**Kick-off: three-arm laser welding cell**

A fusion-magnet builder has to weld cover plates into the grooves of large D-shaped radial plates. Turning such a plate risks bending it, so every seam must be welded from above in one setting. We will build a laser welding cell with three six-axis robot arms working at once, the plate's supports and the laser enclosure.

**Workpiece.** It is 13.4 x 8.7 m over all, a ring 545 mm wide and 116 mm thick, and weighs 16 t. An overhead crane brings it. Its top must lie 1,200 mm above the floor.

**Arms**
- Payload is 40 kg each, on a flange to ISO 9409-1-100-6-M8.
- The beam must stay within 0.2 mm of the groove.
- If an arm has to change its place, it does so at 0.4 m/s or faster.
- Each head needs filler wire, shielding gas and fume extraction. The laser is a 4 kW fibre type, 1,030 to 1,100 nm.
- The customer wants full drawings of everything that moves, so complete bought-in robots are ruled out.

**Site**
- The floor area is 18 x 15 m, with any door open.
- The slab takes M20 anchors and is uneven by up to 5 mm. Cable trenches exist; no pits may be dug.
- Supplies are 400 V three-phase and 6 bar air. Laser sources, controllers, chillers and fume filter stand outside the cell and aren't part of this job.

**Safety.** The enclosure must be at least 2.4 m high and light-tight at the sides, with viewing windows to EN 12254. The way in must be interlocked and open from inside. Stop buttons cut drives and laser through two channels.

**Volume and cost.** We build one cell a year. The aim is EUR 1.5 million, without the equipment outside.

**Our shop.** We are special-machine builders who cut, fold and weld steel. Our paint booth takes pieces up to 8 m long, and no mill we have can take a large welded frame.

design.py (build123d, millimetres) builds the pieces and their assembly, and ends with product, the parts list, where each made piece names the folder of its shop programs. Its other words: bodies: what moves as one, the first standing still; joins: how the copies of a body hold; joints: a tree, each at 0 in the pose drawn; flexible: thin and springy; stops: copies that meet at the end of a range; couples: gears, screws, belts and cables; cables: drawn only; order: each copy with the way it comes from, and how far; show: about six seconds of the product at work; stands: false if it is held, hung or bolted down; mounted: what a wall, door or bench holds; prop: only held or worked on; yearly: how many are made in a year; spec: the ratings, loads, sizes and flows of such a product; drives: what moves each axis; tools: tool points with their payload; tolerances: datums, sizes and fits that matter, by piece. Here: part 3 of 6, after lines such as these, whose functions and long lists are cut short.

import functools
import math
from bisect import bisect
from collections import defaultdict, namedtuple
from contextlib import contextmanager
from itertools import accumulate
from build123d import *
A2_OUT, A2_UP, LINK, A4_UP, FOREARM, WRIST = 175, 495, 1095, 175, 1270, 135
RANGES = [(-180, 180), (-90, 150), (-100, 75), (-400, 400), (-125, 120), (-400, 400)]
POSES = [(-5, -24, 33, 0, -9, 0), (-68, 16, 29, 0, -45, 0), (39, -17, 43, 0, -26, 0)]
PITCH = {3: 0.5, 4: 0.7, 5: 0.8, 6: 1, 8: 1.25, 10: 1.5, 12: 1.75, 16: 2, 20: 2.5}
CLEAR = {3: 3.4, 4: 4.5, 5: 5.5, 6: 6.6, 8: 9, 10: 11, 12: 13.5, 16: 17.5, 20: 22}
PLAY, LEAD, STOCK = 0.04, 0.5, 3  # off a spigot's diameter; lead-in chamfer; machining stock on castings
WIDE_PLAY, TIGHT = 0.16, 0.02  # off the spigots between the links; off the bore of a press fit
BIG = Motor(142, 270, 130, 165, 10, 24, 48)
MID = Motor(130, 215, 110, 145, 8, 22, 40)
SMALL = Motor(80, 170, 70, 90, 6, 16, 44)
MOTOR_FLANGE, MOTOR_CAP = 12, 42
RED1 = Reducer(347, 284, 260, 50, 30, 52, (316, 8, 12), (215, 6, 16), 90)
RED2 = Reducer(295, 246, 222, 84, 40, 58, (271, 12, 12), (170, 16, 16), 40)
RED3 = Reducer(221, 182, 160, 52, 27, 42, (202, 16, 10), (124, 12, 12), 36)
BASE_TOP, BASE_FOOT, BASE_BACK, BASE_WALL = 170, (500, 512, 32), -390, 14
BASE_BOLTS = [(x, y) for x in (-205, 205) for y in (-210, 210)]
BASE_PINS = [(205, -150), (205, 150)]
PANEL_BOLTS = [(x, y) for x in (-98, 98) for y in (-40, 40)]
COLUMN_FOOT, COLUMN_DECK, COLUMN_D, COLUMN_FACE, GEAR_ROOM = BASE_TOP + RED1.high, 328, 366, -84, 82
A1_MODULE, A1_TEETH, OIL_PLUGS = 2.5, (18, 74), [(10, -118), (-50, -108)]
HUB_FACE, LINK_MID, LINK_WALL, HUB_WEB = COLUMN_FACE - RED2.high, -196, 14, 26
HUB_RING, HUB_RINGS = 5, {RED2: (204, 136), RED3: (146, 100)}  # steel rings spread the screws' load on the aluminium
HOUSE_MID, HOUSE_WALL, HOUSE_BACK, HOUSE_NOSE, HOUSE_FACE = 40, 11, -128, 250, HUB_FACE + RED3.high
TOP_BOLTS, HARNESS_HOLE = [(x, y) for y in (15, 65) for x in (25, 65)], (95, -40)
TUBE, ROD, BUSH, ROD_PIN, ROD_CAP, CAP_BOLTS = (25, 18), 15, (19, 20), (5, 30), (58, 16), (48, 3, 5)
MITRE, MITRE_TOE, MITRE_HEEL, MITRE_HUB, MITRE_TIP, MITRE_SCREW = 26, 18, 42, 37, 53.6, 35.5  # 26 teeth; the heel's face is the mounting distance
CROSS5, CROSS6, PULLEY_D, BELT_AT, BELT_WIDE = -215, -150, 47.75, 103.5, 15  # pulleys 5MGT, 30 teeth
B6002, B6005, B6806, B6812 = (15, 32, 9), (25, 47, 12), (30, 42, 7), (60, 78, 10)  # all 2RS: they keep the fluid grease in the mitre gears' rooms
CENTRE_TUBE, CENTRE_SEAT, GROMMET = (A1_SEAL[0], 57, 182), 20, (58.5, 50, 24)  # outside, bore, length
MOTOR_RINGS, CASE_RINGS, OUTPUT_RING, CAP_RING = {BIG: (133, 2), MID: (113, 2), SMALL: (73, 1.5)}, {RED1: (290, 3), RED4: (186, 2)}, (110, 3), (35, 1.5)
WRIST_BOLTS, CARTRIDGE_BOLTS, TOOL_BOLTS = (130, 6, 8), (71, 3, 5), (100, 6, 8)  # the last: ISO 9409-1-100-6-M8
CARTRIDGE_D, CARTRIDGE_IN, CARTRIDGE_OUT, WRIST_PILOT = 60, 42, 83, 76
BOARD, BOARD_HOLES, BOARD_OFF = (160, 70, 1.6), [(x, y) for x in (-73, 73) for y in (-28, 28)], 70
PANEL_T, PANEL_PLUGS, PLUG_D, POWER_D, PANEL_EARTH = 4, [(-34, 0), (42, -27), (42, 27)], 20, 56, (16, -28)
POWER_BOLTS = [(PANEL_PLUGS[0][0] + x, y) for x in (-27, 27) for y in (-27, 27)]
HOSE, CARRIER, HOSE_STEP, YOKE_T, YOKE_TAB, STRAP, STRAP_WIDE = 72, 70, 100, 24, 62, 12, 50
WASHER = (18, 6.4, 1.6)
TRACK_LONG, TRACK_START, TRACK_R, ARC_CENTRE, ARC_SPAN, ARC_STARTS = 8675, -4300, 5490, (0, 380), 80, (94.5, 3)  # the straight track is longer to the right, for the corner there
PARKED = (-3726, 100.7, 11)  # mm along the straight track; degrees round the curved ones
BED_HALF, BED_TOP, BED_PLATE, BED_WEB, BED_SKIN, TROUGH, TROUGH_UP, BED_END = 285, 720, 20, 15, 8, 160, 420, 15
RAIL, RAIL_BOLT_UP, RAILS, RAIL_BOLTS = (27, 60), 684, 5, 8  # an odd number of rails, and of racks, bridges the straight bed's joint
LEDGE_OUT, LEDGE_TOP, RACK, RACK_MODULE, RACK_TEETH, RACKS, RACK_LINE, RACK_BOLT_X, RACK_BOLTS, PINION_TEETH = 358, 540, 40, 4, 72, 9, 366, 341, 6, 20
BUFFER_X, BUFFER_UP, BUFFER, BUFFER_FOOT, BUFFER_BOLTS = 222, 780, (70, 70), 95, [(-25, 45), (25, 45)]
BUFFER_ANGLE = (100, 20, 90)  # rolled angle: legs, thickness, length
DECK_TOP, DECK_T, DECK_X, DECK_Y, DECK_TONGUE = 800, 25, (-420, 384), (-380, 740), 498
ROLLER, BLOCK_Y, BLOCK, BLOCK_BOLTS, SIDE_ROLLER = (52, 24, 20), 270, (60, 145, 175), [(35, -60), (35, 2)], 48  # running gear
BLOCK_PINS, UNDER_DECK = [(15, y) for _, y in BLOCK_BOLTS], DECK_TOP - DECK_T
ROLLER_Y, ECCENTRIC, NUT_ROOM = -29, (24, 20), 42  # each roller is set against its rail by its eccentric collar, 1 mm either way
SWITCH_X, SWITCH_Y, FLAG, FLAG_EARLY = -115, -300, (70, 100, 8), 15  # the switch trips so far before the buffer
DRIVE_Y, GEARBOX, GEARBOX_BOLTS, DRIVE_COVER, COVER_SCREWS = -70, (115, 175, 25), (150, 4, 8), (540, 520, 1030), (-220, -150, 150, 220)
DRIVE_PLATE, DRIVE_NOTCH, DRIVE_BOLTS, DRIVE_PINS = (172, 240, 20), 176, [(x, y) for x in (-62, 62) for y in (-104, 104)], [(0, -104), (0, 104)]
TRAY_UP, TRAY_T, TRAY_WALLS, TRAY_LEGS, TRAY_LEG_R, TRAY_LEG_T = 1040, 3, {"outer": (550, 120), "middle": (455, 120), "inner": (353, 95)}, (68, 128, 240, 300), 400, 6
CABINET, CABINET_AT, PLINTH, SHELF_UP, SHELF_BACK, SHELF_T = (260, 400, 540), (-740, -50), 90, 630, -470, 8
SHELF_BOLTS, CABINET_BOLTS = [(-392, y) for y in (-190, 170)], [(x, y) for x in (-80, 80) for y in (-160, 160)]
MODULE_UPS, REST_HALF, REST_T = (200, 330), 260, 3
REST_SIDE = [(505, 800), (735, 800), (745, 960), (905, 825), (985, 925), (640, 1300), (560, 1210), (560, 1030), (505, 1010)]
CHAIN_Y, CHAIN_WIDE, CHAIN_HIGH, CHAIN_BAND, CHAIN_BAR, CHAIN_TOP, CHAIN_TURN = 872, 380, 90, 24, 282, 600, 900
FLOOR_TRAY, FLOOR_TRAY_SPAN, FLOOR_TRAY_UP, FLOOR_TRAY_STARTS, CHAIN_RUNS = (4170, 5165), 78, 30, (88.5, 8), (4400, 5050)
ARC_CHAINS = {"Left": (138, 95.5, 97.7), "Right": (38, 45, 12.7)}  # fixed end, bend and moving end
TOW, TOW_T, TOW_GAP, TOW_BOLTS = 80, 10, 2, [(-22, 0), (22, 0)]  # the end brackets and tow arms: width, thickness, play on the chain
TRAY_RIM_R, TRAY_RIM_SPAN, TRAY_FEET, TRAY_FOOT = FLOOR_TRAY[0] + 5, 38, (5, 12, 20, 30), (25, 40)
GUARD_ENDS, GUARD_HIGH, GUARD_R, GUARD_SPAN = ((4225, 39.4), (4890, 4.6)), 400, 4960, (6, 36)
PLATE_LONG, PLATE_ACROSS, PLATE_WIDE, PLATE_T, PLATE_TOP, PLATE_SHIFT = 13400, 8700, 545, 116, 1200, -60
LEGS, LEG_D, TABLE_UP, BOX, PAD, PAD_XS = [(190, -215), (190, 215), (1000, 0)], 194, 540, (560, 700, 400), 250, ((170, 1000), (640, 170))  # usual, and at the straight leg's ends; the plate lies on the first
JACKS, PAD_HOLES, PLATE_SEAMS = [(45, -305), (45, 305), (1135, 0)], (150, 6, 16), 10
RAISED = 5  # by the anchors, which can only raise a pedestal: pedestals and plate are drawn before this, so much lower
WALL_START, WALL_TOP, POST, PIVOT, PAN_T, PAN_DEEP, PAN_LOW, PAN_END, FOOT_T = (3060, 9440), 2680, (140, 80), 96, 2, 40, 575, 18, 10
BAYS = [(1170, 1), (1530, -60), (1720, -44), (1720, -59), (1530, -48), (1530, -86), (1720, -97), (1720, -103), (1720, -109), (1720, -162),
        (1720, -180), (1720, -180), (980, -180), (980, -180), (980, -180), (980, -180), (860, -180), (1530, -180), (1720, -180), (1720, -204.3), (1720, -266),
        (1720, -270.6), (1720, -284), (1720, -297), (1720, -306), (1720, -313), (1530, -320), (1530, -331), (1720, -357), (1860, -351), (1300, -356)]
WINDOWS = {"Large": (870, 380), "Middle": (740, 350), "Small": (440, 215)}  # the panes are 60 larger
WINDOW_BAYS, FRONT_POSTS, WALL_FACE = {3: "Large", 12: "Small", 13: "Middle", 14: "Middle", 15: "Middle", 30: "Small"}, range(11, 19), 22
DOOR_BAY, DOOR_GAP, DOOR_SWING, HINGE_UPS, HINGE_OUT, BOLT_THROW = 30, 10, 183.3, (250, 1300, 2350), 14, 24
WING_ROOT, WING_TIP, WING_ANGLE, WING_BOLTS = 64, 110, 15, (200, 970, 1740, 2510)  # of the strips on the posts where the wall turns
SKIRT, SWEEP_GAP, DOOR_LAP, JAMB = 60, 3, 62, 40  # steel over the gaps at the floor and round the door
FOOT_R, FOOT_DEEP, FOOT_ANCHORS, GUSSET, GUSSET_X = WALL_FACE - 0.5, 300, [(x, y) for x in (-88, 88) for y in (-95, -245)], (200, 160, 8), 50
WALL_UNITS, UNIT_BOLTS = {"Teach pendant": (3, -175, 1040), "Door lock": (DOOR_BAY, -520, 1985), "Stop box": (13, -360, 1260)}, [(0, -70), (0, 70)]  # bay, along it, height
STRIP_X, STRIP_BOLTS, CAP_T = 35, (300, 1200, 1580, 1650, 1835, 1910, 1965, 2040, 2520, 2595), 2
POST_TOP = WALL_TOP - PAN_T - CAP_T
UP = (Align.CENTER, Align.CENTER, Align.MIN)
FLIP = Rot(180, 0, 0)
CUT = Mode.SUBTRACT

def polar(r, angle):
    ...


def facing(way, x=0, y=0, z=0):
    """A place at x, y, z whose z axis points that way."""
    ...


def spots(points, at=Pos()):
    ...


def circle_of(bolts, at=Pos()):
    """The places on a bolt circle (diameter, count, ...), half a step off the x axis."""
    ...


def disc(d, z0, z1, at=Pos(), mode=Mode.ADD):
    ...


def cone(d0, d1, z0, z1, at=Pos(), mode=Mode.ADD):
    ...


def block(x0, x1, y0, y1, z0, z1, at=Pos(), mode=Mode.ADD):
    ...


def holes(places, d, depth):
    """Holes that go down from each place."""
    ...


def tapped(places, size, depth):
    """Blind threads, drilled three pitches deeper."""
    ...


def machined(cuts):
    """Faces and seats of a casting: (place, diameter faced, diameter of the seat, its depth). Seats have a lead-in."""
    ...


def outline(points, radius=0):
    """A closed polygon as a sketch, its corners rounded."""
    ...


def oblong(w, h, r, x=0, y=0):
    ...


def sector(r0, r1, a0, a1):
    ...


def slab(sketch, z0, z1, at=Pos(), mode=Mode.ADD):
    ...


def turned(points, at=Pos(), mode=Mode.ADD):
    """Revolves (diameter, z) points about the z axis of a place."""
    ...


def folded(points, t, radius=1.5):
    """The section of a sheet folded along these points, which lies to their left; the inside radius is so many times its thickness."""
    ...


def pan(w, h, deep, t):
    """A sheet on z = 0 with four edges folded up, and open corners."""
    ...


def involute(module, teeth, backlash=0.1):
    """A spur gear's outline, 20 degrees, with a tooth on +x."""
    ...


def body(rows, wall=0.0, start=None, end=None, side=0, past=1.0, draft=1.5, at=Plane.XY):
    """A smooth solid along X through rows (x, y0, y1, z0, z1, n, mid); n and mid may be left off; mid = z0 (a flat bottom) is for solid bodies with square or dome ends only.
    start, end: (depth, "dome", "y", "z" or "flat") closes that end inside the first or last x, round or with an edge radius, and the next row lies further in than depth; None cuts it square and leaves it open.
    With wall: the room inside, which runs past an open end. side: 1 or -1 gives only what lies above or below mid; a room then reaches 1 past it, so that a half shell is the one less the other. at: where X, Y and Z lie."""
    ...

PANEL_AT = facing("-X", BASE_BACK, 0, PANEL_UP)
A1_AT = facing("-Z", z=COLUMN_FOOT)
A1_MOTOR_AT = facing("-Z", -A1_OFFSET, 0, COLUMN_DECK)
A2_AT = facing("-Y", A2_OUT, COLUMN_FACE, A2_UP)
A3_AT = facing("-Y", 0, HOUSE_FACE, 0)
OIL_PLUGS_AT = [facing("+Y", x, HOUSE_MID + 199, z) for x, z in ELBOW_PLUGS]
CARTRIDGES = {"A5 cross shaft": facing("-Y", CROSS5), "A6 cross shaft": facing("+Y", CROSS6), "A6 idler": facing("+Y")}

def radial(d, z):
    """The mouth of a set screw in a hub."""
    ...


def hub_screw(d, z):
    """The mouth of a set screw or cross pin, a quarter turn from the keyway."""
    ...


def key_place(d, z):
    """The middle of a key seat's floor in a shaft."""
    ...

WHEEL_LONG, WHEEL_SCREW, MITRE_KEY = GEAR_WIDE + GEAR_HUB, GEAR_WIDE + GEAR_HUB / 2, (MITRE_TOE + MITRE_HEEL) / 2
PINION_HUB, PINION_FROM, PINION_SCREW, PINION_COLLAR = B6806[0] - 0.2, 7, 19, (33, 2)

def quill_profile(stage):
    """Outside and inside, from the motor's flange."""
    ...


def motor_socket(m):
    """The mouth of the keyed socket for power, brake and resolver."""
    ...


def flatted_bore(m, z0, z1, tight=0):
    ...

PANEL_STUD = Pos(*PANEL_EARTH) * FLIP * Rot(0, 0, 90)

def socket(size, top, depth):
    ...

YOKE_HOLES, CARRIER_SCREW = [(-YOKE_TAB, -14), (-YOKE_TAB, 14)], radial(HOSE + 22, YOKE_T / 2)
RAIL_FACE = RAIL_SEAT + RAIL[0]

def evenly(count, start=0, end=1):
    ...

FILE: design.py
def make_buffer_bracket():
    """Drawn from its heel."""
    leg, t, long = BUFFER_ANGLE
    with BuildPart() as part:
        slab(outline([(0, 0), (leg, 0), (leg, t), (t, t), (t, leg), (0, leg)]), -long / 2, long / 2, facing("+X"))
        holes([Pos(x, BUFFER_FOOT - y, t) for x, y in BUFFER_BOLTS], CLEAR[12], t)
        holes([BUFFER_AT], 12, t)
    return part.part


BUFFER_AT = facing("-Y", 0, 0, BUFFER_UP - BED_TOP)


def make_buffer():
    with BuildPart() as part:
        disc(BUFFER[0], 0, BUFFER[1])
        fillet(part.edges().sort_by(Axis.Z)[-1], 8)
        disc(12, -18, 0)
    return part.part


# ======================================================================== Carriage
DRIVE_X = RACK_LINE + RACK_MODULE * PINION_TEETH / 2
ROLLERS = [facing("-X", 3, ROLLER_Y, BED_TOP + ROLLER[0] / 2 + 0.05), facing("-X", 3, ROLLER_Y, BED_TOP - RAIL[1] - ROLLER[0] / 2 - 0.05),
           facing("-Z", ROLLER[0] / 2 + 0.1, SIDE_ROLLER, BED_TOP - 1)]
SWITCH_AT, SWITCH_BOLTS = facing("-Z", SWITCH_X, SWITCH_Y, UNDER_DECK), [(-20, 0), (20, 0)]


def block_places(curved):
    """Each block's x points away from its rail. On a curve the axes of its load rollers meet the arc's centre, so that they roll without skew."""
    foot = lambda y: Pos(-TRACK_R, 0) * Rot(0, 0, math.degrees(y / TRACK_R)) * Pos(TRACK_R, 0) if curved else Pos(0, y)
    bow = curved * (SIDE_ROLLER - ROLLER_Y) ** 2 / (2 * TRACK_R)  # of the rails at the side rollers
    return [foot(y + side * ROLLER_Y) * Pos(-bow, 0) * Rot(0, 0, turn) * Pos(RAIL_FACE, -ROLLER_Y) for y in (-BLOCK_Y, BLOCK_Y) for side, turn in ((1, 0), (-1, 180))]


def block_pins(curved):
    return [at for place in block_places(curved) for at in spots(BLOCK_PINS, Pos(0, 0, DECK_TOP) * place)]


def drive_place(curved):
    if curved:
        return Pos(-TRACK_R, 0) * Rot(0, 0, math.degrees(DRIVE_Y / (TRACK_R + DRIVE_X))) * facing("-Z", TRACK_R + DRIVE_X, 0, UNDER_DECK)
    return facing("-Z", DRIVE_X, DRIVE_Y, UNDER_DECK)


def tray_legs():
    return [Rot(0, 0, a) * Pos(TRAY_LEG_R, 0, DECK_TOP) for a in TRAY_LEGS]


def make_roller_block():
    with BuildPart() as part:
        block(3, 3 + BLOCK[0], -BLOCK[1] / 2, BLOCK[1] / 2, UNDER_DECK - BLOCK[2], UNDER_DECK)
        slab(oblong(200, 400, 11, SIDE_ROLLER + 63, BED_TOP - 201), 0, 70, facing("+X"), CUT)
        slab(oblong(200, 400, 11, SIDE_ROLLER + 70, BED_TOP + ECCENTRIC[1] + 199), 0, 70, facing("+X"), CUT)
        holes(ROLLERS, *ECCENTRIC)
        holes([at * Pos(0, 0, -ECCENTRIC[1]) for at in ROLLERS[:2]], NUT_ROOM, BLOCK[0])
        tapped(spots(BLOCK_BOLTS, Pos(0, 0, UNDER_DECK)), 12, 23)
        holes(spots(BLOCK_PINS, Pos(0, 0, UNDER_DECK)), 8, 12)
    return part.part


def make_cam_follower():
    with BuildPart() as part:
        collar = ECCENTRIC[0] - PLAY
        turned([(0, -41), (ROLLER[2], -41), (ROLLER[2], -18), (collar, -18), (collar, 0), (34, 0), (34, 1), (ROLLER[0], 1), (ROLLER[0], ROLLER[1] + 1), (0, ROLLER[1] + 1)])
        for top in (ROLLER[1] + 1, -35):
            socket(8, top, 6)
    return part.part


def make_roller_nut():
    with BuildPart() as part:
        with BuildSketch():
            RegularPolygon(15, 6, major_radius=False)
            Circle(ROLLER[2] / 2, mode=CUT)
        extrude(amount=10)
    return part.part


def make_deck(curved):
    (x0, x1), (y0, y1), tongue = DECK_X, DECK_Y, DRIVE_COVER[0] / 2 - 8
    top = Pos(0, 0, DECK_TOP)
    with BuildPart() as part:
        slab(outline([(x0, y0), (x1, y0), (x1, DRIVE_Y - tongue), (DECK_TONGUE, DRIVE_Y - tongue), (DECK_TONGUE, DRIVE_Y + tongue), (x1, DRIVE_Y + tongue),
                      (x1, 400), (290, 500), (290, y1), (-330, y1), (-330, 500), (x0, 400)], 12), UNDER_DECK, DECK_TOP)
        holes(spots(BASE_BOLTS, top), 16, DECK_T)
        holes(spots(BASE_PINS + SHELF_BOLTS, top), 12, DECK_T)
        holes([at for place in block_places(curved) for at in spots(BLOCK_BOLTS, top * place)], CLEAR[12], DECK_T)
        slab(oblong(2 * DRIVE_NOTCH, DRIVE_NOTCH, 80, DRIVE_NOTCH / 2), -DECK_T, 0, drive_place(curved), CUT)
        holes(spots(DRIVE_BOLTS, drive_place(curved)), CLEAR[12], DECK_T)
        holes(spots(DRIVE_PINS, drive_place(curved)), 12, DECK_T)
        holes(block_pins(curved) + tray_legs(), 8, DECK_T)
        holes(spots(SWITCH_BOLTS, SWITCH_AT), 6, DECK_T)
        tapped([facing("+X", DECK_TONGUE, DRIVE_Y + y, DECK_TOP - DECK_T / 2) for y in COVER_SCREWS], 6, 12)
    return part.part


def make_drive_plate():
    """Centres the gearbox, and is pinned under the deck once the mesh is set. It slides out sideways with gearbox and motor, under the round tray."""
    with BuildPart() as part:
        slab(oblong(*DRIVE_PLATE[:2], 12), -DRIVE_PLATE[2], 0)
        machined([(Pos(), 0, GEARBOX[0], DRIVE_PLATE[2])])
        holes(circle_of(GEARBOX_BOLTS, Rot(0, 0, 45)), 8, DRIVE_PLATE[2])
        holes(spots(DRIVE_BOLTS + DRIVE_PINS), 12, DRIVE_PLATE[2])
    return part.part


def make_gearbox_case():
    d, long, flange = GEARBOX
    with BuildPart() as part:
        disc(d - PLAY, 0, long)
        disc(172, -flange, 0)
        disc(MID.pilot, -flange, 4 - flange, mode=CUT)
        disc(40.1, -flange, long, mode=CUT)
        for z in (40, 140):
            disc(80.1, z - 0.05, z + 30.05, mode=CUT)
        mounts = circle_of(GEARBOX_BOLTS, Pos(0, 0, -flange) * FLIP * Rot(0, 0, 45))
        holes(mounts, CLEAR[8], flange)
        holes(mounts, 14, 10)
        holes(circle_of((MID.pcd, 4), Pos(0, 0, -flange) * FLIP), MID.screw, 16)
    return part.part


def make_gearbox_input():
    with BuildPart() as part:
        disc(40, 8 - GEARBOX[2], 100)
        disc(80, 40, 70)
        disc(24, 100, 135)
        flatted_bore(MID, -GEARBOX[2], MID.reach - GEARBOX[2] + 1)
    return part.part


PINION_SEAT = (UNDER_DECK - LEDGE_TOP - RACK, UNDER_DECK - LEDGE_TOP - 1)
END_WASHER, END_THREAD = (50, 17, 3), (16, 36)  # they keep the pinion on its hanging shaft, whose centre hole is DIN 332 DR M16


def make_gearbox_output():
    with BuildPart() as part:
        disc(40, 101, PINION_SEAT[1])
        disc(80, 140, 170)
        disc(24.1, 101, 136, mode=CUT)
        block(0, 23, -6, 6, *PINION_SEAT)  # key
        holes([Pos(0, 0, PINION_SEAT[1])], *END_THREAD)
    return part.part


def make_track_pinion():
    with BuildPart() as part:
        slab(involute(RACK_MODULE, PINION_TEETH), *PINION_SEAT)
        disc(40 - TIGHT, *PINION_SEAT, mode=CUT)
        block(0, 23.3, -6, 6, *PINION_SEAT, mode=CUT)
    return part.part


def make_switch_flag():
    with BuildPart() as part:
        slab(oblong(*FLAG[:2], 4, FLAG[0] / 2), 0, FLAG[2])
    return part.part


def make_limit_switch():
    with BuildPart() as part:  # passes 5 mm over a flag at each end of the travel
        block(-30, 30, -20, 20, 0, 8)
        block(-12, 12, -20, 20, 8, 60)
        holes(spots(SWITCH_BOLTS, Pos(0, 0, 8)), CLEAR[6], 8)
    return part.part


def make_drive_cover():
    half, front = DRIVE_COVER[0] / 2, DECK_TONGUE + 2
    with BuildPart() as part:
        slab(folded([(DECK_X[1] + 16, -half), (front, -half), (front, half), (DECK_X[1] + 16, half)], 2), *DRIVE_COVER[1:])
        holes([facing("+X", front, y, DECK_TOP - DECK_T / 2) for y in COVER_SCREWS], CLEAR[6], 2)
    return part.part


def make_tray_floor():
    with BuildPart() as part:
        disc(2 * TRAY_WALLS["outer"][0], 0, TRAY_T)
        disc(2 * (TRAY_WALLS["inner"][0] - TRAY_T), 0, TRAY_T, mode=CUT)
        holes([Rot(0, 0, a) * Pos(TRAY_LEG_R, 0, TRAY_T) for a in TRAY_LEGS], 26, TRAY_T)  # for the driver
    return part.part


def make_hoop(radius, high, span=359.9):
    """A rolled strip: the round tray's walls, the floor trays' rims and the curved guards."""
    with BuildPart() as part:
        slab(sector(radius - TRAY_T, radius, 0, span), 0, high)
    return part.part


def make_tray_leg():
    with BuildPart() as part:
        slab(folded([(-40, TRAY_UP - DECK_TOP), (-40, 0), (16, 0)], TRAY_LEG_T), -STRAP_WIDE / 2, STRAP_WIDE / 2, facing("-Y"))
        holes([Pos(0, 0, TRAY_LEG_T)], CLEAR[8], TRAY_LEG_T)
    return part.part


def make_rest_side():
    with BuildPart() as part:
        slab(outline(REST_SIDE, 4), 0, REST_T)
    return part.part


def make_rest_floor():
    """The floor of the sloping pocket at the deck's end."""
    with BuildPart() as part:
        slab(folded([(636, 1285), (572, 1210), (905, 836), (974, 923)], REST_T), -REST_HALF, REST_HALF, facing("+X"))
    return part.part


CABLE_WAY = (110, 200, 20)


def make_shelf():
    x, y = CABINET_AT
    with BuildPart() as part:
        slab(folded([(x - 160, SHELF_UP - SHELF_T), (SHELF_BACK, SHELF_UP - SHELF_T), (SHELF_BACK, DECK_TOP), (-372, DECK_TOP)], SHELF_T), -y - 260, -y + 290, facing("-Y"))
        slab(oblong(80, 290, 10, -372), DECK_TOP - 1, DECK_TOP + 20, mode=CUT)
        slab(oblong(*CABLE_WAY, x, y), SHELF_UP - 20, SHELF_UP + 1, mode=CUT)
        holes(spots(SHELF_BOLTS, Pos(0, 0, DECK_TOP + SHELF_T)), CLEAR[12], SHELF_T)
    return part.part


def make_plinth():
    """Drawn upside down."""
    with BuildPart() as part:
        pan(*CABINET[:2], PLINTH, 6)
        slab(oblong(*CABLE_WAY), 0, 6, mode=CUT)
        for way, places, wide in (("+X", (-120, 0, 120), 100), ("-Y", (-56, 56), 92)):
            for across in places:
                slab(oblong(wide, 48, 5, across, 52), -300, 300, facing(way), CUT)
        holes(spots(CABINET_BOLTS, Pos(0, 0, 6)), 6, 6)
    return part.part


DOOR_T, LOCKS, MODULE_BOLTS = 20, [facing("-X", -CABINET[0] / 2, 155, z) for z in (110, 430)], [(-130, 0), (130, 0)]
GLANDS = [facing("+X", CABINET[0] / 2, y, 500) for y in (0, 35)]


def make_cabinet():
    deep, wide, high = CABINET
    with BuildPart() as part:
        block(DOOR_T - deep / 2, deep / 2, -wide / 2, wide / 2, 0, high)
        fillet(part.edges().filter_by(Axis.X), 4)
        block(-deep, deep / 2 - 12, 2 - wide / 2, wide / 2 - 2, 2, high - 2, mode=CUT)
        slab(oblong(*CABLE_WAY), 0, 2, mode=CUT)
        for at in LOCKS:
            block(-14, 44, -14, 14, -DOOR_T - 10, -3, at * Pos(-3.5, 0))
            block(0, 44, -14, 14, -DOOR_T - 10, -DOOR_T, at)
        holes(LOCKS, 8, DOOR_T + 10)
        holes(spots(CABINET_BOLTS, Pos(0, 0, 2)), CLEAR[6], 2)
        holes(GLANDS, 16, 12)
        holes([at for z in MODULE_UPS for at in spots(MODULE_BOLTS, facing("-X", deep / 2 - 12, 0, z))], 6, 10)
    return part.part


def make_cabinet_door():
    deep, wide, high = CABINET
    with BuildPart() as part:
        block(-deep / 2, DOOR_T - deep / 2, 1 - wide / 2, wide / 2 - 1, 1, high - 1)
        fillet(part.edges().group_by(Axis.X)[0], 3)
        block(3 - deep / 2, 0, 4 - wide / 2, wide / 2 - 4, 4, high - 4, mode=CUT)
        holes(LOCKS, CLEAR[8], 3)
    return part.part


def make_cabinet_lock():
    with BuildPart() as part:
        slab(oblong(30, 46, 6), 0, 8)
        disc(18, 8, 12)
        disc(8, -16, 0)
    return part.part


def make_gland():
    with BuildPart() as part:
        turned([(8, -12), (16, -12), (16, 0), (22, 0), (22, 4), (16, 4), (16, 6), (21, 6), (21, 19), (15, 25), (8, 25)])
    return part.part


def make_module():
    """Valve terminal or field module in the cabinet."""
    with BuildPart() as part:
        slab(oblong(290, 80, 5), 0, 8)
        with Locations((0, 0, 8)), GridLocations(29, 0, 8, 1):
            Box(26, 76, 70, align=UP)
        holes(spots(MODULE_BOLTS, Pos(0, 0, 8)), CLEAR[6], 8)
    return part.part


# ======================================================================== Energy chains, floor trays and ducts
CHAIN_R = (CHAIN_TOP - CHAIN_HIGH - TRAY_T) / 2


def chain_path(which):
    """The chain's middle line in its own plane, from the moving end."""
    with BuildLine() as path:
        if which == "Straight":
            top = CHAIN_TOP - CHAIN_HIGH / 2
            Line((PARKED[0] + 110, top), (CHAIN_TURN, top))
            ThreePointArc((CHAIN_TURN, top), (CHAIN_TURN + CHAIN_R, top - CHAIN_R), (CHAIN_TURN, top - 2 * CHAIN_R))
            Line((CHAIN_TURN, top - 2 * CHAIN_R), (0, top - 2 * CHAIN_R))
        else:
            (fixed, bend, moving), (inner, outer) = ARC_CHAINS[which], CHAIN_RUNS
            first = ThreePointArc(*(polar(outer, a) for a in (moving, (moving + bend) / 2, bend)))
            TangentArc(first @ 1, polar(inner, bend), tangent=first % 1)
            ThreePointArc(*(polar(inner, a) for a in (bend, (fixed + bend) / 2, fixed)))
    return path.wire()


def chain_places(which, step, first):
    path = chain_path(which)
    shares = [(first + k * step) / path.length for k in range(int((path.length - first) / step) + 1)]
    return [Plane(path @ s, path % s, (0, 0, 1)).location for s in shares]


CHAIN_LINK, LUG_T = CHAIN_BAR / 2 + 50, 10


def chain_links(which):
    pins = [at.position for at in chain_places(which, CHAIN_BAR / 2, 0)]
    return [Plane((a + b) / 2, b - a, (0, 0, 1)).location for a, b in zip(pins, pins[1:])]


def chain_end(which):
    """The fixed end of a side band."""
    return chain_links(which)[-1] * facing("+X", CHAIN_LINK / 2, 0, CHAIN_BAND / 2)


def make_chain_lug():
    with BuildPart() as part:
        slab(oblong(CHAIN_HIGH, CHAIN_BAND, 3), 0, LUG_T)
        holes([Pos(0, 0, LUG_T)], CLEAR[8], LUG_T)
    return part.part


def tow_place(which):
    """Where the tow arm lies on the end bracket, as seen from the chain's first pin: z up, y toward the track."""
    out = TOW_GAP + TOW_T
    if which == "Straight":
        return facing("+Y", 0, CHAIN_HIGH / 2 + out, CHAIN_HIGH) * Rot(0, 0, 180)
    return Pos(0, 0, CHAIN_WIDE + out) * Rot(0, 0, 180 * (which == "Right")) * Pos(0, CHAIN_BAND)


def make_chain_bracket(which):
    """The chain's moving end, with the strain relief. Its pins in the first link aren't drawn"""
    out, half = TOW_GAP + TOW_T, CHAIN_HIGH / 2
    with BuildPart() as part:
        at = Rot(0, 0, 180 * (which == "Right"))
        block(-TOW / 2, TOW / 2, -half, half + out, -out if which == "Straight" else TOW_T, CHAIN_WIDE + out, at)
        block(-TOW / 2, TOW / 2, -half, half + TOW_GAP, -TOW_GAP, CHAIN_WIDE + TOW_GAP, at, CUT)
        holes(spots(TOW_BOLTS, tow_place(which)), 8, TOW_T)
    return part.part


def make_tow_arm():
    """From a curved chain's end bracket up to the shelf, to which it is welded; it passes 25 outside the guard."""
    back, high = GUARD_R + TRAY_T + 25 - CHAIN_RUNS[1] - CHAIN_BAND, SHELF_UP - SHELF_T - FLOOR_TRAY_UP - tow_place("Left").position.Z
    with BuildPart() as part:
        slab(folded([(back, high), (back, 0), (25, 0)], TOW_T), -TOW / 2, TOW / 2, facing("+X"))
        holes(spots(TOW_BOLTS, Pos(0, 0, TOW_T)), CLEAR[8], TOW_T)
    return part.part


def make_tow_plate():
    """The same for the straight chain, under the shelf."""
    with BuildPart() as part:
        slab(oblong(TOW, 200, 10, 0, 75), 0, TOW_T)
        holes(spots(TOW_BOLTS, Pos(0, 0, TOW_T)), CLEAR[8], TOW_T)
    return part.part


def make_chain_band(which):
    """One side band: links on pins."""
    places = chain_links(which)
    with BuildPart() as part:
        for first, inset in enumerate((0, 2)):
            with BuildSketch(Plane.XY.offset(inset)), Locations(*places[first::2]):
                RectangleRounded(CHAIN_LINK, CHAIN_HIGH - inset, 30)
            extrude(amount=CHAIN_BAND - 2 * inset)
        holes([chain_end(which)], 8, 24)
    return part.part


def make_chain_bar():
    """A frame of two crossbars between the bands."""
    with BuildPart() as part:
        block(-22, 22, -CHAIN_HIGH / 2 + 1, CHAIN_HIGH / 2 - 1, CHAIN_BAND, CHAIN_WIDE - CHAIN_BAND)
        block(-22, 22, -CHAIN_HIGH / 2 + 7, CHAIN_HIGH / 2 - 7, CHAIN_BAND + 2, CHAIN_WIDE - CHAIN_BAND - 2, mode=CUT)
    return part.part


def make_channel(long, wide, high):
    """The straight chain's trough; upside down, a duct cover."""
    with BuildPart() as part:
        slab(folded([(-wide / 2, high), (-wide / 2, 0), (wide / 2, 0), (wide / 2, high)], TRAY_T), 0, long, facing("+X"))
        holes([Pos(x, 0, TRAY_T) for x in (100, long / 2, long - 100)], 22, TRAY_T)
    return part.part


def on_tray(which, angle):
    """The guards' angles on that tray: the left one mirrors the right."""
    return FLOOR_TRAY_SPAN + 4 - angle if which == "Left" else angle


def make_floor_tray(which):
    """It ends at the straight guard, clear of the straight chain's way."""
    (_, first), (last, _), inside = *GUARD_ENDS, FLOOR_TRAY[0] - 100
    with BuildPart() as part:
        slab(sector(*FLOOR_TRAY, 0, FLOOR_TRAY_SPAN), 0, TRAY_T)
        slab(outline([polar(r, on_tray(which, angle)) for r, angle in (*GUARD_ENDS, (last, -1), (inside, -1), (inside, first))]), 0, TRAY_T, mode=CUT)
    return part.part


def make_tray_foot():
    leg, long = TRAY_FOOT
    with BuildPart() as part:
        slab(outline([(0, 0), (leg, 0), (leg, TRAY_T), (TRAY_T, TRAY_T), (TRAY_T, leg), (0, leg)]), -long / 2, long / 2, facing("+X"))
        holes([Pos(0, 15, TRAY_T)], CLEAR[8], TRAY_T)
    return part.part


GUARD_LONG = math.dist(*(polar(*end) for end in GUARD_ENDS))


def make_guard():
    """It stands on the floor, and carries the tray's edge."""
    low, top = FLOOR_TRAY_UP, FLOOR_TRAY_UP + GUARD_HIGH
    with BuildPart() as part:
        slab(outline([(0, low), (0, 0), (GUARD_LONG, 0), (GUARD_LONG, low), (GUARD_LONG - 160, top), (280, top)]), 0, TRAY_T)
        slab(oblong(370, 230, 8, 690, 265), 0, TRAY_T, mode=CUT)
        holes([Pos(1690, 300, TRAY_T)], 25, TRAY_T)
    return part.part


# ======================================================================== Workpiece and pedestals
CORNER_R = PLATE_ACROSS - PLATE_LONG / 2
CORNER_X = PLATE_LONG / 2 - CORNER_R


def d_shape(inset):
    big, small = PLATE_LONG / 2 - inset, CORNER_R - inset
    with BuildLine() as line:
        ThreePointArc((big, 0), (0, big), (-big, 0))
        CenterArc((-CORNER_X, 0), small, 180, 90)
        Line((-CORNER_X, -small), (CORNER_X, -small))
        CenterArc((CORNER_X, 0), small, 270, 90)
    return line.wire()


def make_radial_plate():
    with BuildPart() as part:
        slab(Face(d_shape(0), [d_shape(PLATE_WIDE)]), -PLATE_T, 0)  # one radius for the D's arc
        for inset in evenly(PLATE_SEAMS, 20, PLATE_WIDE - 20):
            slab(Face(d_shape(inset - 3), [d_shape(inset + 3)]), -2, 0, mode=CUT)  # seams of the cover plates
    return part.part


PEDESTAL_LONG, BEAM_WIDE, TABLE_T, SLIDE_T = 1170, 300, 10, 25

BOX_TOP = TABLE_UP + TABLE_T + BOX[2]
PAD_HIGH = PLATE_TOP - PLATE_T - BOX_TOP - BED_PLATE - SLIDE_T - RAISED


def make_pedestal_plate(t):
    """Sole, table and top are one T-shaped outline."""
    half = [(0, BOX[1] / 2), (BOX[0], BOX[1] / 2), (BOX[0], BEAM_WIDE / 2 + 10), (PEDESTAL_LONG, BEAM_WIDE / 2 + 10)]
    with BuildPart() as part:
        slab(outline(half + [(x, -y) for x, y in half[::-1]], 10), 0, t)
    return part.part


def make_pedestal_sole():
    """Three levelling anchors set the pads' height and level, and hold it to the floor."""
    with BuildPart() as part:
        add(make_pedestal_plate(BED_PLATE))
        holes(spots(JACKS, Pos(0, 0, BED_PLATE)), 20, BED_PLATE)
    return part.part


def make_pedestal_pad():
    """Its top is faced; its threads take the stops and dogs that a plate needs."""
    with BuildPart() as part:
        disc(PAD, 0, PAD_HIGH)
        tapped([Pos(0, 0, PAD_HIGH), *circle_of(PAD_HOLES, Pos(0, 0, PAD_HIGH))], PAD_HOLES[2], 28)
    return part.part


def make_pedestal_box():
    deep, half = BOX[0] - 2, BOX[1] / 2 - 2
    with BuildPart() as part:
        slab(folded([(deep, half), (2, half), (2, -half), (deep, -half)], 4), 0, BOX[2])
    return part.part


def make_pedestal_web():
    with BuildPart() as part:
        block(30, PEDESTAL_LONG - 15, 0, BOX[2], 0, TABLE_T)
        for x in (660, 850, 1040):
            slab(oblong(140, 220, 15, x, 170), 0, TABLE_T, mode=CUT)
    return part.part


def make_pedestal_slide():
    with BuildPart() as part:
        slab(oblong(PEDESTAL_LONG - 40, BEAM_WIDE - 10, 20, PEDESTAL_LONG / 2), 0, SLIDE_T)
        slab(oblong(290, BOX[1] - 100, 20, PAD_XS[0][0]), 0, SLIDE_T)
    return part.part


# ======================================================================== Wall. Along x; y = 0 is the line of the fixing screws, +y the outside.
POST_Y = WALL_FACE - POST[1] / 2


def strip_bolts(front, y):
    return [facing("+Y", STRIP_X * front, y, z) for z in (STRIP_BOLTS if front else WING_BOLTS)]


def make_post(front):
    with BuildPart() as part:
        slab(oblong(*POST, 6), FOOT_T, POST_TOP)
        slab(oblong(POST[0] - 8, POST[1] - 8, 2), FOOT_T, POST_TOP, mode=CUT)
        holes(strip_bolts(front, POST[1] / 2), 4, 4)
    return part.part


def make_post_strip():
    """Lies on the post and on both its panels, over the slots and the pans' open corners."""
    with BuildPart() as part:
        block(0.5 - PIVOT, PIVOT - 0.5, 0, WALL_TOP, 0, PAN_T)
        holes([Pos(STRIP_X, z, PAN_T) for z in STRIP_BOLTS], CLEAR[4], PAN_T)
    return part.part


def make_corner_strip(*wings):
    """The same where the wall turns: a wing reaches over the corner of the panel on each of these sides."""
    rise = (WING_TIP - WING_ROOT) * math.tan(math.radians(WING_ANGLE))
    points = [point for side in (-1, 1) for point in ([(side * WING_ROOT, 0), (side * WING_TIP, rise)] if side in wings else [(side * 10, 0)])]
    with BuildPart() as part:
        slab(folded(sorted(points), PAN_T, 15), 0, WALL_TOP)
        holes(strip_bolts(False, PAN_T), CLEAR[4], PAN_T)
    return part.part


def make_skirt(pitch, short=0):
    """Welded on a panel's face, from pivot to pivot or so far short of them."""
    half = pitch / 2 - PIVOT - short
    with BuildPart() as part:
        block(-half, half, 0, SKIRT, -PAN_T, 0)
    return part.part


def make_door_strip(wide, low):
    """The laps on the door's two edges, and the jamb behind its hinges."""
    with BuildPart() as part:
        block(0, wide, low, WALL_TOP - DOOR_GAP, -PAN_T, 0)
    return part.part


def make_door_sill():
    half = BAYS[DOOR_BAY][0] / 2 - PIVOT - FOOT_R - 1
    with BuildPart() as part:
        block(-half, half, WALL_FACE - PAN_DEEP, WALL_FACE - 1, 0, FOOT_T)
    return part.part


def make_post_foot():
    """Its outer corners are round about the pivots, so that the skirts meet them at any angle."""
    with BuildPart() as part:
        slab(oblong(2 * (PIVOT + FOOT_R), FOOT_DEEP, FOOT_R, 0, FOOT_R - FOOT_DEEP / 2), 0, FOOT_T)
        holes([Pos(x, 0, FOOT_T) for x in (-PIVOT, PIVOT)], 6, FOOT_T)
        holes(spots(FOOT_ANCHORS, Pos(0, 0, FOOT_T)), CLEAR[20], FOOT_T)
    return part.part


def make_post_gusset():
    long, high, t = GUSSET
    with BuildPart() as part:
        slab(outline([(0, 10), (0, high), (-15, high), (-long, 15), (-long, 0), (-10, 0)]), -t / 2, t / 2)
    return part.part


def make_post_cap():
    """Its ears lie under the top edges of the pans."""
    with BuildPart() as part:
        slab(oblong(*POST, 6, 0, POST_Y), 0, CAP_T)
        slab(oblong(2 * PIVOT + 24, 24, 11), 0, CAP_T)
        holes([Pos(x, 0, CAP_T) for x in (-PIVOT, PIVOT)], 3.7, CAP_T)
    return part.part


def window_bolts(window):
    w, h = WINDOWS[window]
    return [(x * (w / 2 + 15), y * (h / 2 + 15)) for x in (-1, 1) for y in (-1, 1)]


def make_wall_pan(pitch, high, window=None):
    half = pitch / 2 - PIVOT
    with BuildPart() as part:
        pan(2 * (half + PAN_END), high, PAN_DEEP, PAN_T)
        holes([facing("+Y", x, high / 2, WALL_FACE) for x in (-half, half)], 7, PAN_T)
        holes([facing("-Y", x, -high / 2, WALL_FACE) for x in (-half, half)], 8.5, PAN_T)
        if window:
            slab(oblong(*WINDOWS[window], 6), 0, PAN_T, mode=CUT)
            holes(spots(window_bolts(window), Pos(0, 0, PAN_T)), 3.7, PAN_T)
    return part.part


def make_window(window):
    with BuildPart() as part:
        slab(oblong(*(size + 60 for size in WINDOWS[window]), 6), 0, 5)
        holes(spots(window_bolts(window), Pos(0, 0, 5)), CLEAR[6], 5)
    return part.part


def make_wall_pad():
    with BuildPart() as part:
        slab(oblong(40, 170, 5), 0, FOOT_T)
        holes(spots(UNIT_BOLTS, Pos(0, 0, FOOT_T)), 6, FOOT_T)
    return part.part


def unit_holes():
    holes(spots(UNIT_BOLTS, Pos(0, 0, 108)), 12, 100)
    holes(spots(UNIT_BOLTS, Pos(0, 0, 8)), CLEAR[6], 8)


def make_teach_pendant():
    # It hangs in a holder, from which it is lifted; the two are one piece here
    with BuildPart() as part:
        slab(oblong(310, 200, 45), 0, 70)
        fillet(part.edges().group_by(Axis.Z)[-1], 12)
        slab(oblong(160, 115, 6, -40), 67, 70, mode=CUT)  # screen
        turned([(0, 70), (24, 70), (24, 84), (40, 86), (40, 96), (0, 98)], Pos(105, 55))  # emergency stop
        cone(34, 22, 70, 100, Pos(105, -20))  # joystick
        unit_holes()
    return part.part


def make_stop_box():
    with BuildPart() as part:
        slab(oblong(100, 220, 6), 0, 80)
        turned([(0, 80), (24, 80), (24, 94), (40, 96), (40, 106), (0, 108)], Pos(0, 36))  # emergency stop
        for y in (-8, -42):
            disc(24, 80, 90, Pos(0, y))
        unit_holes()
    return part.part


def bolt_shape(play=0, throw=0, mode=Mode.ADD):
    block(-52, throw - 8, 10 - play, 50 + play, 37 - play, 49 + play, mode=mode)
    block(-16, throw - 8, 6 - play, 54 + play, 37 - play, 49 + play, mode=mode)
    block(-16, throw - 8, 22 - play, 38 + play, 49, 71, mode=mode)


def make_door_lock():
    with BuildPart() as part:
        slab(oblong(50, 160, 6), 0, 70)
        slab(oblong(50, 220, 6), 32, 70)
        bolt_shape(0.1, BOLT_THROW, CUT)
        unit_holes()
    return part.part


def make_door_bolt():
    with BuildPart() as part:
        bolt_shape()
        disc(26, 71, 86, Pos(-12, 30))  # escape knob: it draws the bolt from inside
    return part.part


def make_door_keeper():
    """The door shuts against one face, and the bolt goes behind the other."""
    with BuildPart() as part:
        slab(oblong(28, 80, 2, 14), 0, 8)
    return part.part


def make_cable_clip():
    with BuildPart() as part:
        slab(oblong(28, 28, 3), 0, 3)
        slab(oblong(10, 14, 2), 3, 32)
        disc(6, -5, 5, facing("+X", z=FOOT_T + 15), CUT)
    return part.part


def make_hinge(moving):
    with BuildPart() as part:
        low = 50.05 * moving
        disc(20, low, low + 50)
        block(*((-60, -4) if moving else (4, 60)), PAN_T * moving - HINGE_OUT, -2, low, low + 50)
        if moving:
            disc(10.06, low, low + 50, mode=CUT)
        else:
            turned([(0, 0), (10, 0), (10, 100.2), (16, 100.2), (16, 104), (0, 104)])
    return part.part


# ======================================================================== Where each copy stands, what holds it, and the order of assembly
PLACES, BODIES = defaultdict(list), {"frame": []}
ORDER, JOINS, JOINTS, COUPLES, DRIVES, STOPS, TOOLS, CABLES, MOUNTED, FLOWS = ([] for _ in range(10))
BENCHES = [ORDER]


def numbers(vector, digits=3):
    return [round(v, digits) + 0.0 for v in vector]


def latest(piece):
    return f"{piece}-{len(PLACES[piece])}"


class Seat:
    """A place on a body. Pieces are put on it from its +z."""

    def __init__(self, body, at):
        self.body, self.at = body, at

    def __mul__(self, at):
        return Seat(self.body, self.at * at)

    def on(self, body):
        return Seat(body, self.at)

    def way(self, x=0, y=0, z=1):
        return numbers(((self.at * Pos(x, y, z)).position - self.at.position).normalized(), 7)

    def point(self, x=0, y=0, z=0, *way):
        """A point of a cable, with its direction if one is given."""
        return [self.body, numbers((self.at * Pos(x, y, z)).position), *([self.way(*way)] if way else [])]

    def add(self, piece):
        PLACES[piece].append(self.at)
        copy = latest(piece)
        BODIES.setdefault(self.body, []).append(copy)
        return copy

    def bring(self, copies, way=(0, 0, 1), travel=300):
        BENCHES[-1].append({"put": copies, "from": self.way(*way), "travel": travel})

    def put(self, piece, way=(0, 0, 1), travel=300, **joins):
        copy = self.add(piece)
        self.bring([copy], way, travel)
        for how, others in joins.items():
            JOINS.extend([copy, other, how] for other in ([others] if isinstance(others, str) else others))
        return copy

    def screws(self, size, length, places, kind="Screw", clear=5, side=None):
        """Puts screws whose heads bear at these places; those that point one way go in one step, and come over their holes from side."""
        batches = defaultdict(list)
        for seat in (self * at for at in places):
            batches[tuple(seat.way())].append(seat.add(f"{kind} M{size}x{length}" if size in PITCH else "Tapping screw"))
        for way, copies in batches.items():
            if side:
                BENCHES[-1].append({"put": copies, "path": [[(length + clear) * v for v in way], [230 * v for v in self.way(*side)]]})
            else:
                BENCHES[-1].append({"put": copies, "from": list(way), "travel": length + clear})

    @contextmanager
    def aside(self, name, way=(0, 0, 1), travel=400):
        """What is put inside is built on the bench, and then brought here as one."""
        BENCHES.append([])
        yield
        BENCHES[-2].append({"group": name, "steps": BENCHES.pop()})
        self.bring(["@" + name], way, travel)

    def hinge(self, name, body, way=(0, 0, 1), **more):
        """A hinge of another body on this one; gives the same place on that body."""
        JOINTS.append({"name": name, "type": "hinge", "on": self.body, "moves": body, "at": numbers(self.at.position), "axis": self.way(*way), **more})
        return self.on(body)

    def spindle(self, name):
        return self.hinge(name, name)


FLOOR = Seat("frame", Pos())
RING = FLOOR * Pos(*ARC_CENTRE)
BACK = (0, 0, -1)
MOTOR_NAMES = {BIG: "Large motor", MID: "Middle motor", SMALL: "Small motor"}
RATIOS = {"track": 25, 1: 34.86, 2: 185, 3: 145.61, 4: 32.54, 5: 41, 6: 33}  # of the reducers alone
RATINGS = {1: (1960, 4900, 175), 2: (3720, 7800, 175), 3: (1225, 3000, 175), 4: (240, 700, 250), 5: (210, 600, 250), 6: (100, 180, 360)}  # rated and peak N m, degrees a second
# The speeds are those of rapid moves, with the motors at up to 5400 of their 6000 rpm; the rated torques hold up to the motors' rated speeds


def couple(follows, drive, ratio, follower, driver, **more):
    COUPLES.append({"follows": follows, "drive": drive, **({"ratio": ratio} if ratio else {}), "between": [follower, driver], **more})


def fit_ring(face, ring):
    """An O-ring in its groove in that face."""
    (face * Pos(0, 0, -0.375 * ring[1])).put("O-ring {}x{}".format(*ring), travel=200)


def fit_motor(seat, m, name, turn=0, pinion=None, quill=None, sealed=True):
    """A motor, with the pinion on its shaft if it has one. quill: its name and stage. Gives its case, rotor, pinion and socket."""
    kind, shaft = MOTOR_NAMES[m], seat.spindle(name + " rotor") * Rot(0, 0, turn)
    with seat.aside(name + " motor", BACK, 260):
        case, rotor = seat.add(kind + " case"), shaft.add(kind + " rotor")
        rear = seat * Pos(0, 0, MOTOR_CAP - m.length)
        seat.bring([case, rotor, seat.add(kind + " stator"), seat.add(kind + " cap"), rear.add(kind + " brake"), (rear * FLIP).add(kind + " resolver")])
        if sealed:
            fit_ring(seat, MOTOR_RINGS[m])
        if quill:
            with seat.aside(name + " quill", travel=60):
                pinion, housing = shaft.put(pinion), shaft.on(seat.body).add(quill[0])
                fit_bearing(seat * Pos(0, 0, quill_profile(quill[1])[1][1][1]), 6806, shaft.body, pinion, housing, BACK)
                seat.bring([housing], BACK, 100)
        elif pinion:
            pinion = shaft.put(pinion, travel=60, press=[rotor] * (m is BIG))  # A1's is shrunk on at 120 C, so that no force goes through the motor's bearings
        if m is SMALL:
            shaft.screws(6, 8, [radial(m.shaft - 3 + 16, PINION_SCREW)], "Set screw", clear=18)
    seat.screws(m.screw, 25, circle_of((m.pcd, 4), Pos(0, 0, -MOTOR_FLANGE) * FLIP), clear=m.length)
    return case, rotor, pinion, seat * motor_socket(m)


def fit_reducer(seat, axis, joint, output, driver, way=(0, 0, 1), turn=0):
    """A reducer whose case is on this seat, its output and input on those bodies. Gives its input."""
    parts = [seat.add(f"A{axis} reducer case"), seat.on(output).add(f"A{axis} reducer output"), (seat.on(driver) * Rot(0, 0, turn)).add(f"A{axis} reducer input")]
    if axis == 1:
        with seat.aside(joint + " reducer", way):
            seat.bring(parts)
            fit_ring(seat * FLIP, CASE_RINGS[RED1])
            fit_ring(seat.on(output) * Pos(0, 0, RED1.high), OUTPUT_RING)
    else:
        seat.bring(parts, way)
    couple(driver, joint, RATIOS[axis], parts[2], parts[1], unit=True)
    return parts[2]


def fit_bearing(seat, size, inner_body, shaft, housing, way=(0, 0, 1)):
    rings = [seat.on(inner_body).add(f"Bearing {size} inner"), seat.add(f"Bearing {size} outer")]
    seat.bring(rings, way, 80)
    JOINS.extend([ring, other, "press"] for ring, other in zip(rings, (shaft, housing)) if other)
    return rings[0]


def fit_hub(seat, piece, bore, z, way, length=8, key=None):
    """A keyed gear or pulley; its set screw takes up the play. key: the height of the key, unless a reducer's shaft comes with it."""
    if key:
        (seat * key_place(bore, key)).put("Key", travel=6)
    copy = seat.put(piece, way, 80)
    seat.screws(6, length, [hub_screw(bore + 2 * length, z)], "Set screw", clear=18)
    return copy


def pin_hub(seat, piece, z, rod):
    """A gear on the drive rod: its cross pin carries torque and thrust."""
    copy = seat.put(piece, BACK, 80)
    (seat * hub_screw(-ROD_PIN[1], z)).put("Dowel 5x30", travel=40, press=rod)
    return copy


def fit_cartridge(wrist, mate, n, name):
    """A cross shaft in its bearings, with mitre gear and pulley. Its angle counts from mate, the link in which the other mitre gear runs."""
    seat = wrist * CARTRIDGES[name]
    spindle = (mate * CARTRIDGES[name]).spindle(f"{name} {n}")
    with seat.aside(f"{name} cartridge {n}", travel=120):
        housing = seat.put("Bearing cartridge")
        shaft = spindle.put("Cross shaft")
        fit_bearing(seat * Pos(0, 0, CARTRIDGE_IN), 6002, spindle.body, shaft, housing, BACK)
        fit_bearing(seat * Pos(0, 0, CARTRIDGE_OUT - B6002[2]), 6002, spindle.body, shaft, housing)
        gear = fit_hub(spindle, "Mitre gear", ROD, MITRE_SCREW, BACK, key=MITRE_KEY)
    seat.screws(5, 16, circle_of(CARTRIDGE_BOLTS, Pos(0, 0, CARTRIDGE_OUT)))
    return housing, gear, fit_hub(spindle * Pos(0, 0, BELT_AT), "Pulley", ROD, BELT_WIDE / 2, (0, 0, 1), key=BELT_WIDE / 2)


def fit_yoke(seat, piece="Hose yoke"):
    seat.put(piece, travel=60)
    seat.bring([(seat * at).add("Wide washer") for at in spots(YOKE_HOLES, Pos(0, 0, YOKE_T))], travel=20)
    seat.screws(6, 35, spots(YOKE_HOLES, Pos(0, 0, YOKE_T + WASHER[2])))


def links(n, carriage):
    """The arm's seven links in their pose, and the six axes between them."""
    chain = [carriage * Pos(0, 0, DECK_TOP)]
    steps = [("column", (0, 0, 0), (0, 0, 1)), ("link arm", (A2_OUT, 0, A2_UP), (0, 1, 0)), ("elbow", (0, 0, LINK), (0, 1, 0)),
             ("forearm", (FOREARM, 0, A4_UP), (1, 0, 0)), ("tilt", (0, 0, 0), (0, 1, 0)), ("head", (WRIST, 0, 0), (1, 0, 0))]
    for axis, ((link, shift, way), angle, (low, high)) in enumerate(zip(steps, POSES[n - 1], RANGES), 1):
        seat = (chain[-1] * Pos(*shift)).hinge(f"A{axis} {n}", f"{link} {n}", way, range=[low - angle, high - angle])
        chain.append(seat * Rot(*(angle * w for w in way)))
    return chain


def clock_output(axis, seat):
    """The reducer's output stands turned with the link that it carries."""
    PLACES[f"A{axis} reducer output"][-1] = seat.at


def build_foot(n, deck, base, column):
    """Column, A1 reducer and base, joined upside down and lowered onto the deck."""
    for at in spots(BASE_PINS, Pos(0, 0, -15)):
        (base * at).put("Dowel 12x30", press=deck)
    with base.aside(f"foot {n}", travel=900):
        (column * Pos(0, 0, COLUMN_FOOT + GEAR_ROOM)).put("A1 seal", BACK, 120, press=column.put("Column"))
        column.screws(12, 12, spots(OIL_PLUGS, Pos(0, 0, COLUMN_DECK)), "Set screw")
        seat = column * A1_AT
        gear = fit_reducer(seat, 1, f"A1 {n}", base.body, seat.spindle(f"A1 centre gear {n}").body, turn=180 / A1_TEETH[1])
        clock_output(1, base * A1_AT)
        seat.screws(12, 50, circle_of(RED1.case_bolts, Pos(0, 0, RED1.flange)))
        tube = base * Pos(0, 0, BASE_TOP - CENTRE_SEAT)  # it stands still inside the centre gear, keeps the oil in and the harness off the gear
        with base.aside(f"base {n}", BACK):
            tube.put("Centre tube", press=base.put("Base"))
        base.screws(16, 50, circle_of(RED1.out_bolts, facing("-Z", z=BASE_TOP - 24)))
        for end in (tube * FLIP, tube * Pos(0, 0, CENTRE_TUBE[2])):
            (end * Pos(0, 0, 6 - GROMMET[2])).put("Column grommet", travel=40, press=latest("Centre tube"))
    base.screws(16, 55, spots(BASE_BOLTS, Pos(0, 0, BASE_FOOT[2])))
    seat = base * PANEL_AT
    with seat.aside(f"panel {n}", travel=120):
        seat.put("Connector panel")
        (seat * Pos(*PANEL_PLUGS[0], PANEL_T)).put("Power socket", travel=40)
        seat.screws(4, 8, spots(POWER_BOLTS, Pos(0, 0, PANEL_T + 4)))
        (seat * PANEL_STUD).put("Earth stud", travel=20)
        for at in spots(PANEL_PLUGS[1:], Pos(0, 0, PANEL_T)):
            (seat * at).put("Panel socket", travel=40)
        for at in spots(BOARD_HOLES, FLIP):
            (seat * at).put("Board spacer", travel=20)
        board = seat * FLIP * Pos(0, 0, BOARD_OFF)
        board.put("Measuring board", travel=40)
        board.screws(4, 8, spots(BOARD_HOLES, Pos(0, 0, BOARD[2])))
    seat.screws(6, 12, spots(PANEL_BOLTS, Pos(0, 0, PANEL_T)))
    return gear


def fit_main_reducer(n, axis, seat, link):
    """The reducer at one end of the link arm. Its motor's shaft slides into the input, and drives it by the flat."""
    fit_reducer(seat, axis, f"A{axis} {n}", link.body, f"A{axis} {n} rotor")
    clock_output(axis, link * facing("-Y", 0, (COLUMN_FACE, HOUSE_FACE)[axis - 2], LINK * (axis - 2)))


def build_shoulder(n, carriage, column, link, centre_gear):
    """The round tray goes over the column before its motors and the link arm do."""
    shoulder = column * A2_AT
    fit_main_reducer(n, 2, shoulder, link)
    shoulder.screws(12, 60, circle_of(RED2.case_bolts, Pos(0, 0, RED2.flange)), clear=40)
    build_tray(n, carriage)
    motors = {1: fit_motor(column * A1_MOTOR_AT * Rot(0, 0, 180), BIG, f"A1 {n}", pinion="A1 input gear"), 2: fit_motor(shoulder * Pos(0, 0, -RED2.back), BIG, f"A2 {n}")}
    couple(f"A1 {n} rotor", f"A1 centre gear {n}", -A1_TEETH[1] / A1_TEETH[0], motors[1][2], centre_gear)
    ORDER.append({"put": [link.add("Link arm")], "path": [[6 * v for v in link.way(0, -1, 0)], [0, 0, 600]]})
    hub = link * facing("-Y", 0, HUB_FACE - HUB_WEB)
    hub.put("A2 hub ring", travel=130)
    hub.screws(16, 55, circle_of(RED2.out_bolts, Pos(0, 0, HUB_RING)), clear=130)
    return motors


def build_elbow(n, link, house):
    elbow = house * A3_AT
    (house * Pos(*HARNESS_HOLE, -124)).put("Elbow grommet", BACK, 80, press=house.put("Elbow housing"))
    house.screws(12, 12, OIL_PLUGS_AT, "Set screw")
    with elbow.aside(f"A3 drive {n}"):
        fit_main_reducer(n, 3, elbow, link)
        motor = fit_motor(elbow * Pos(0, 0, -RED3.back), MID, f"A3 {n}")
    elbow.screws(10, 45, circle_of(RED3.case_bolts, Pos(0, 0, RED3.flange)), clear=40)
    return {3: motor}
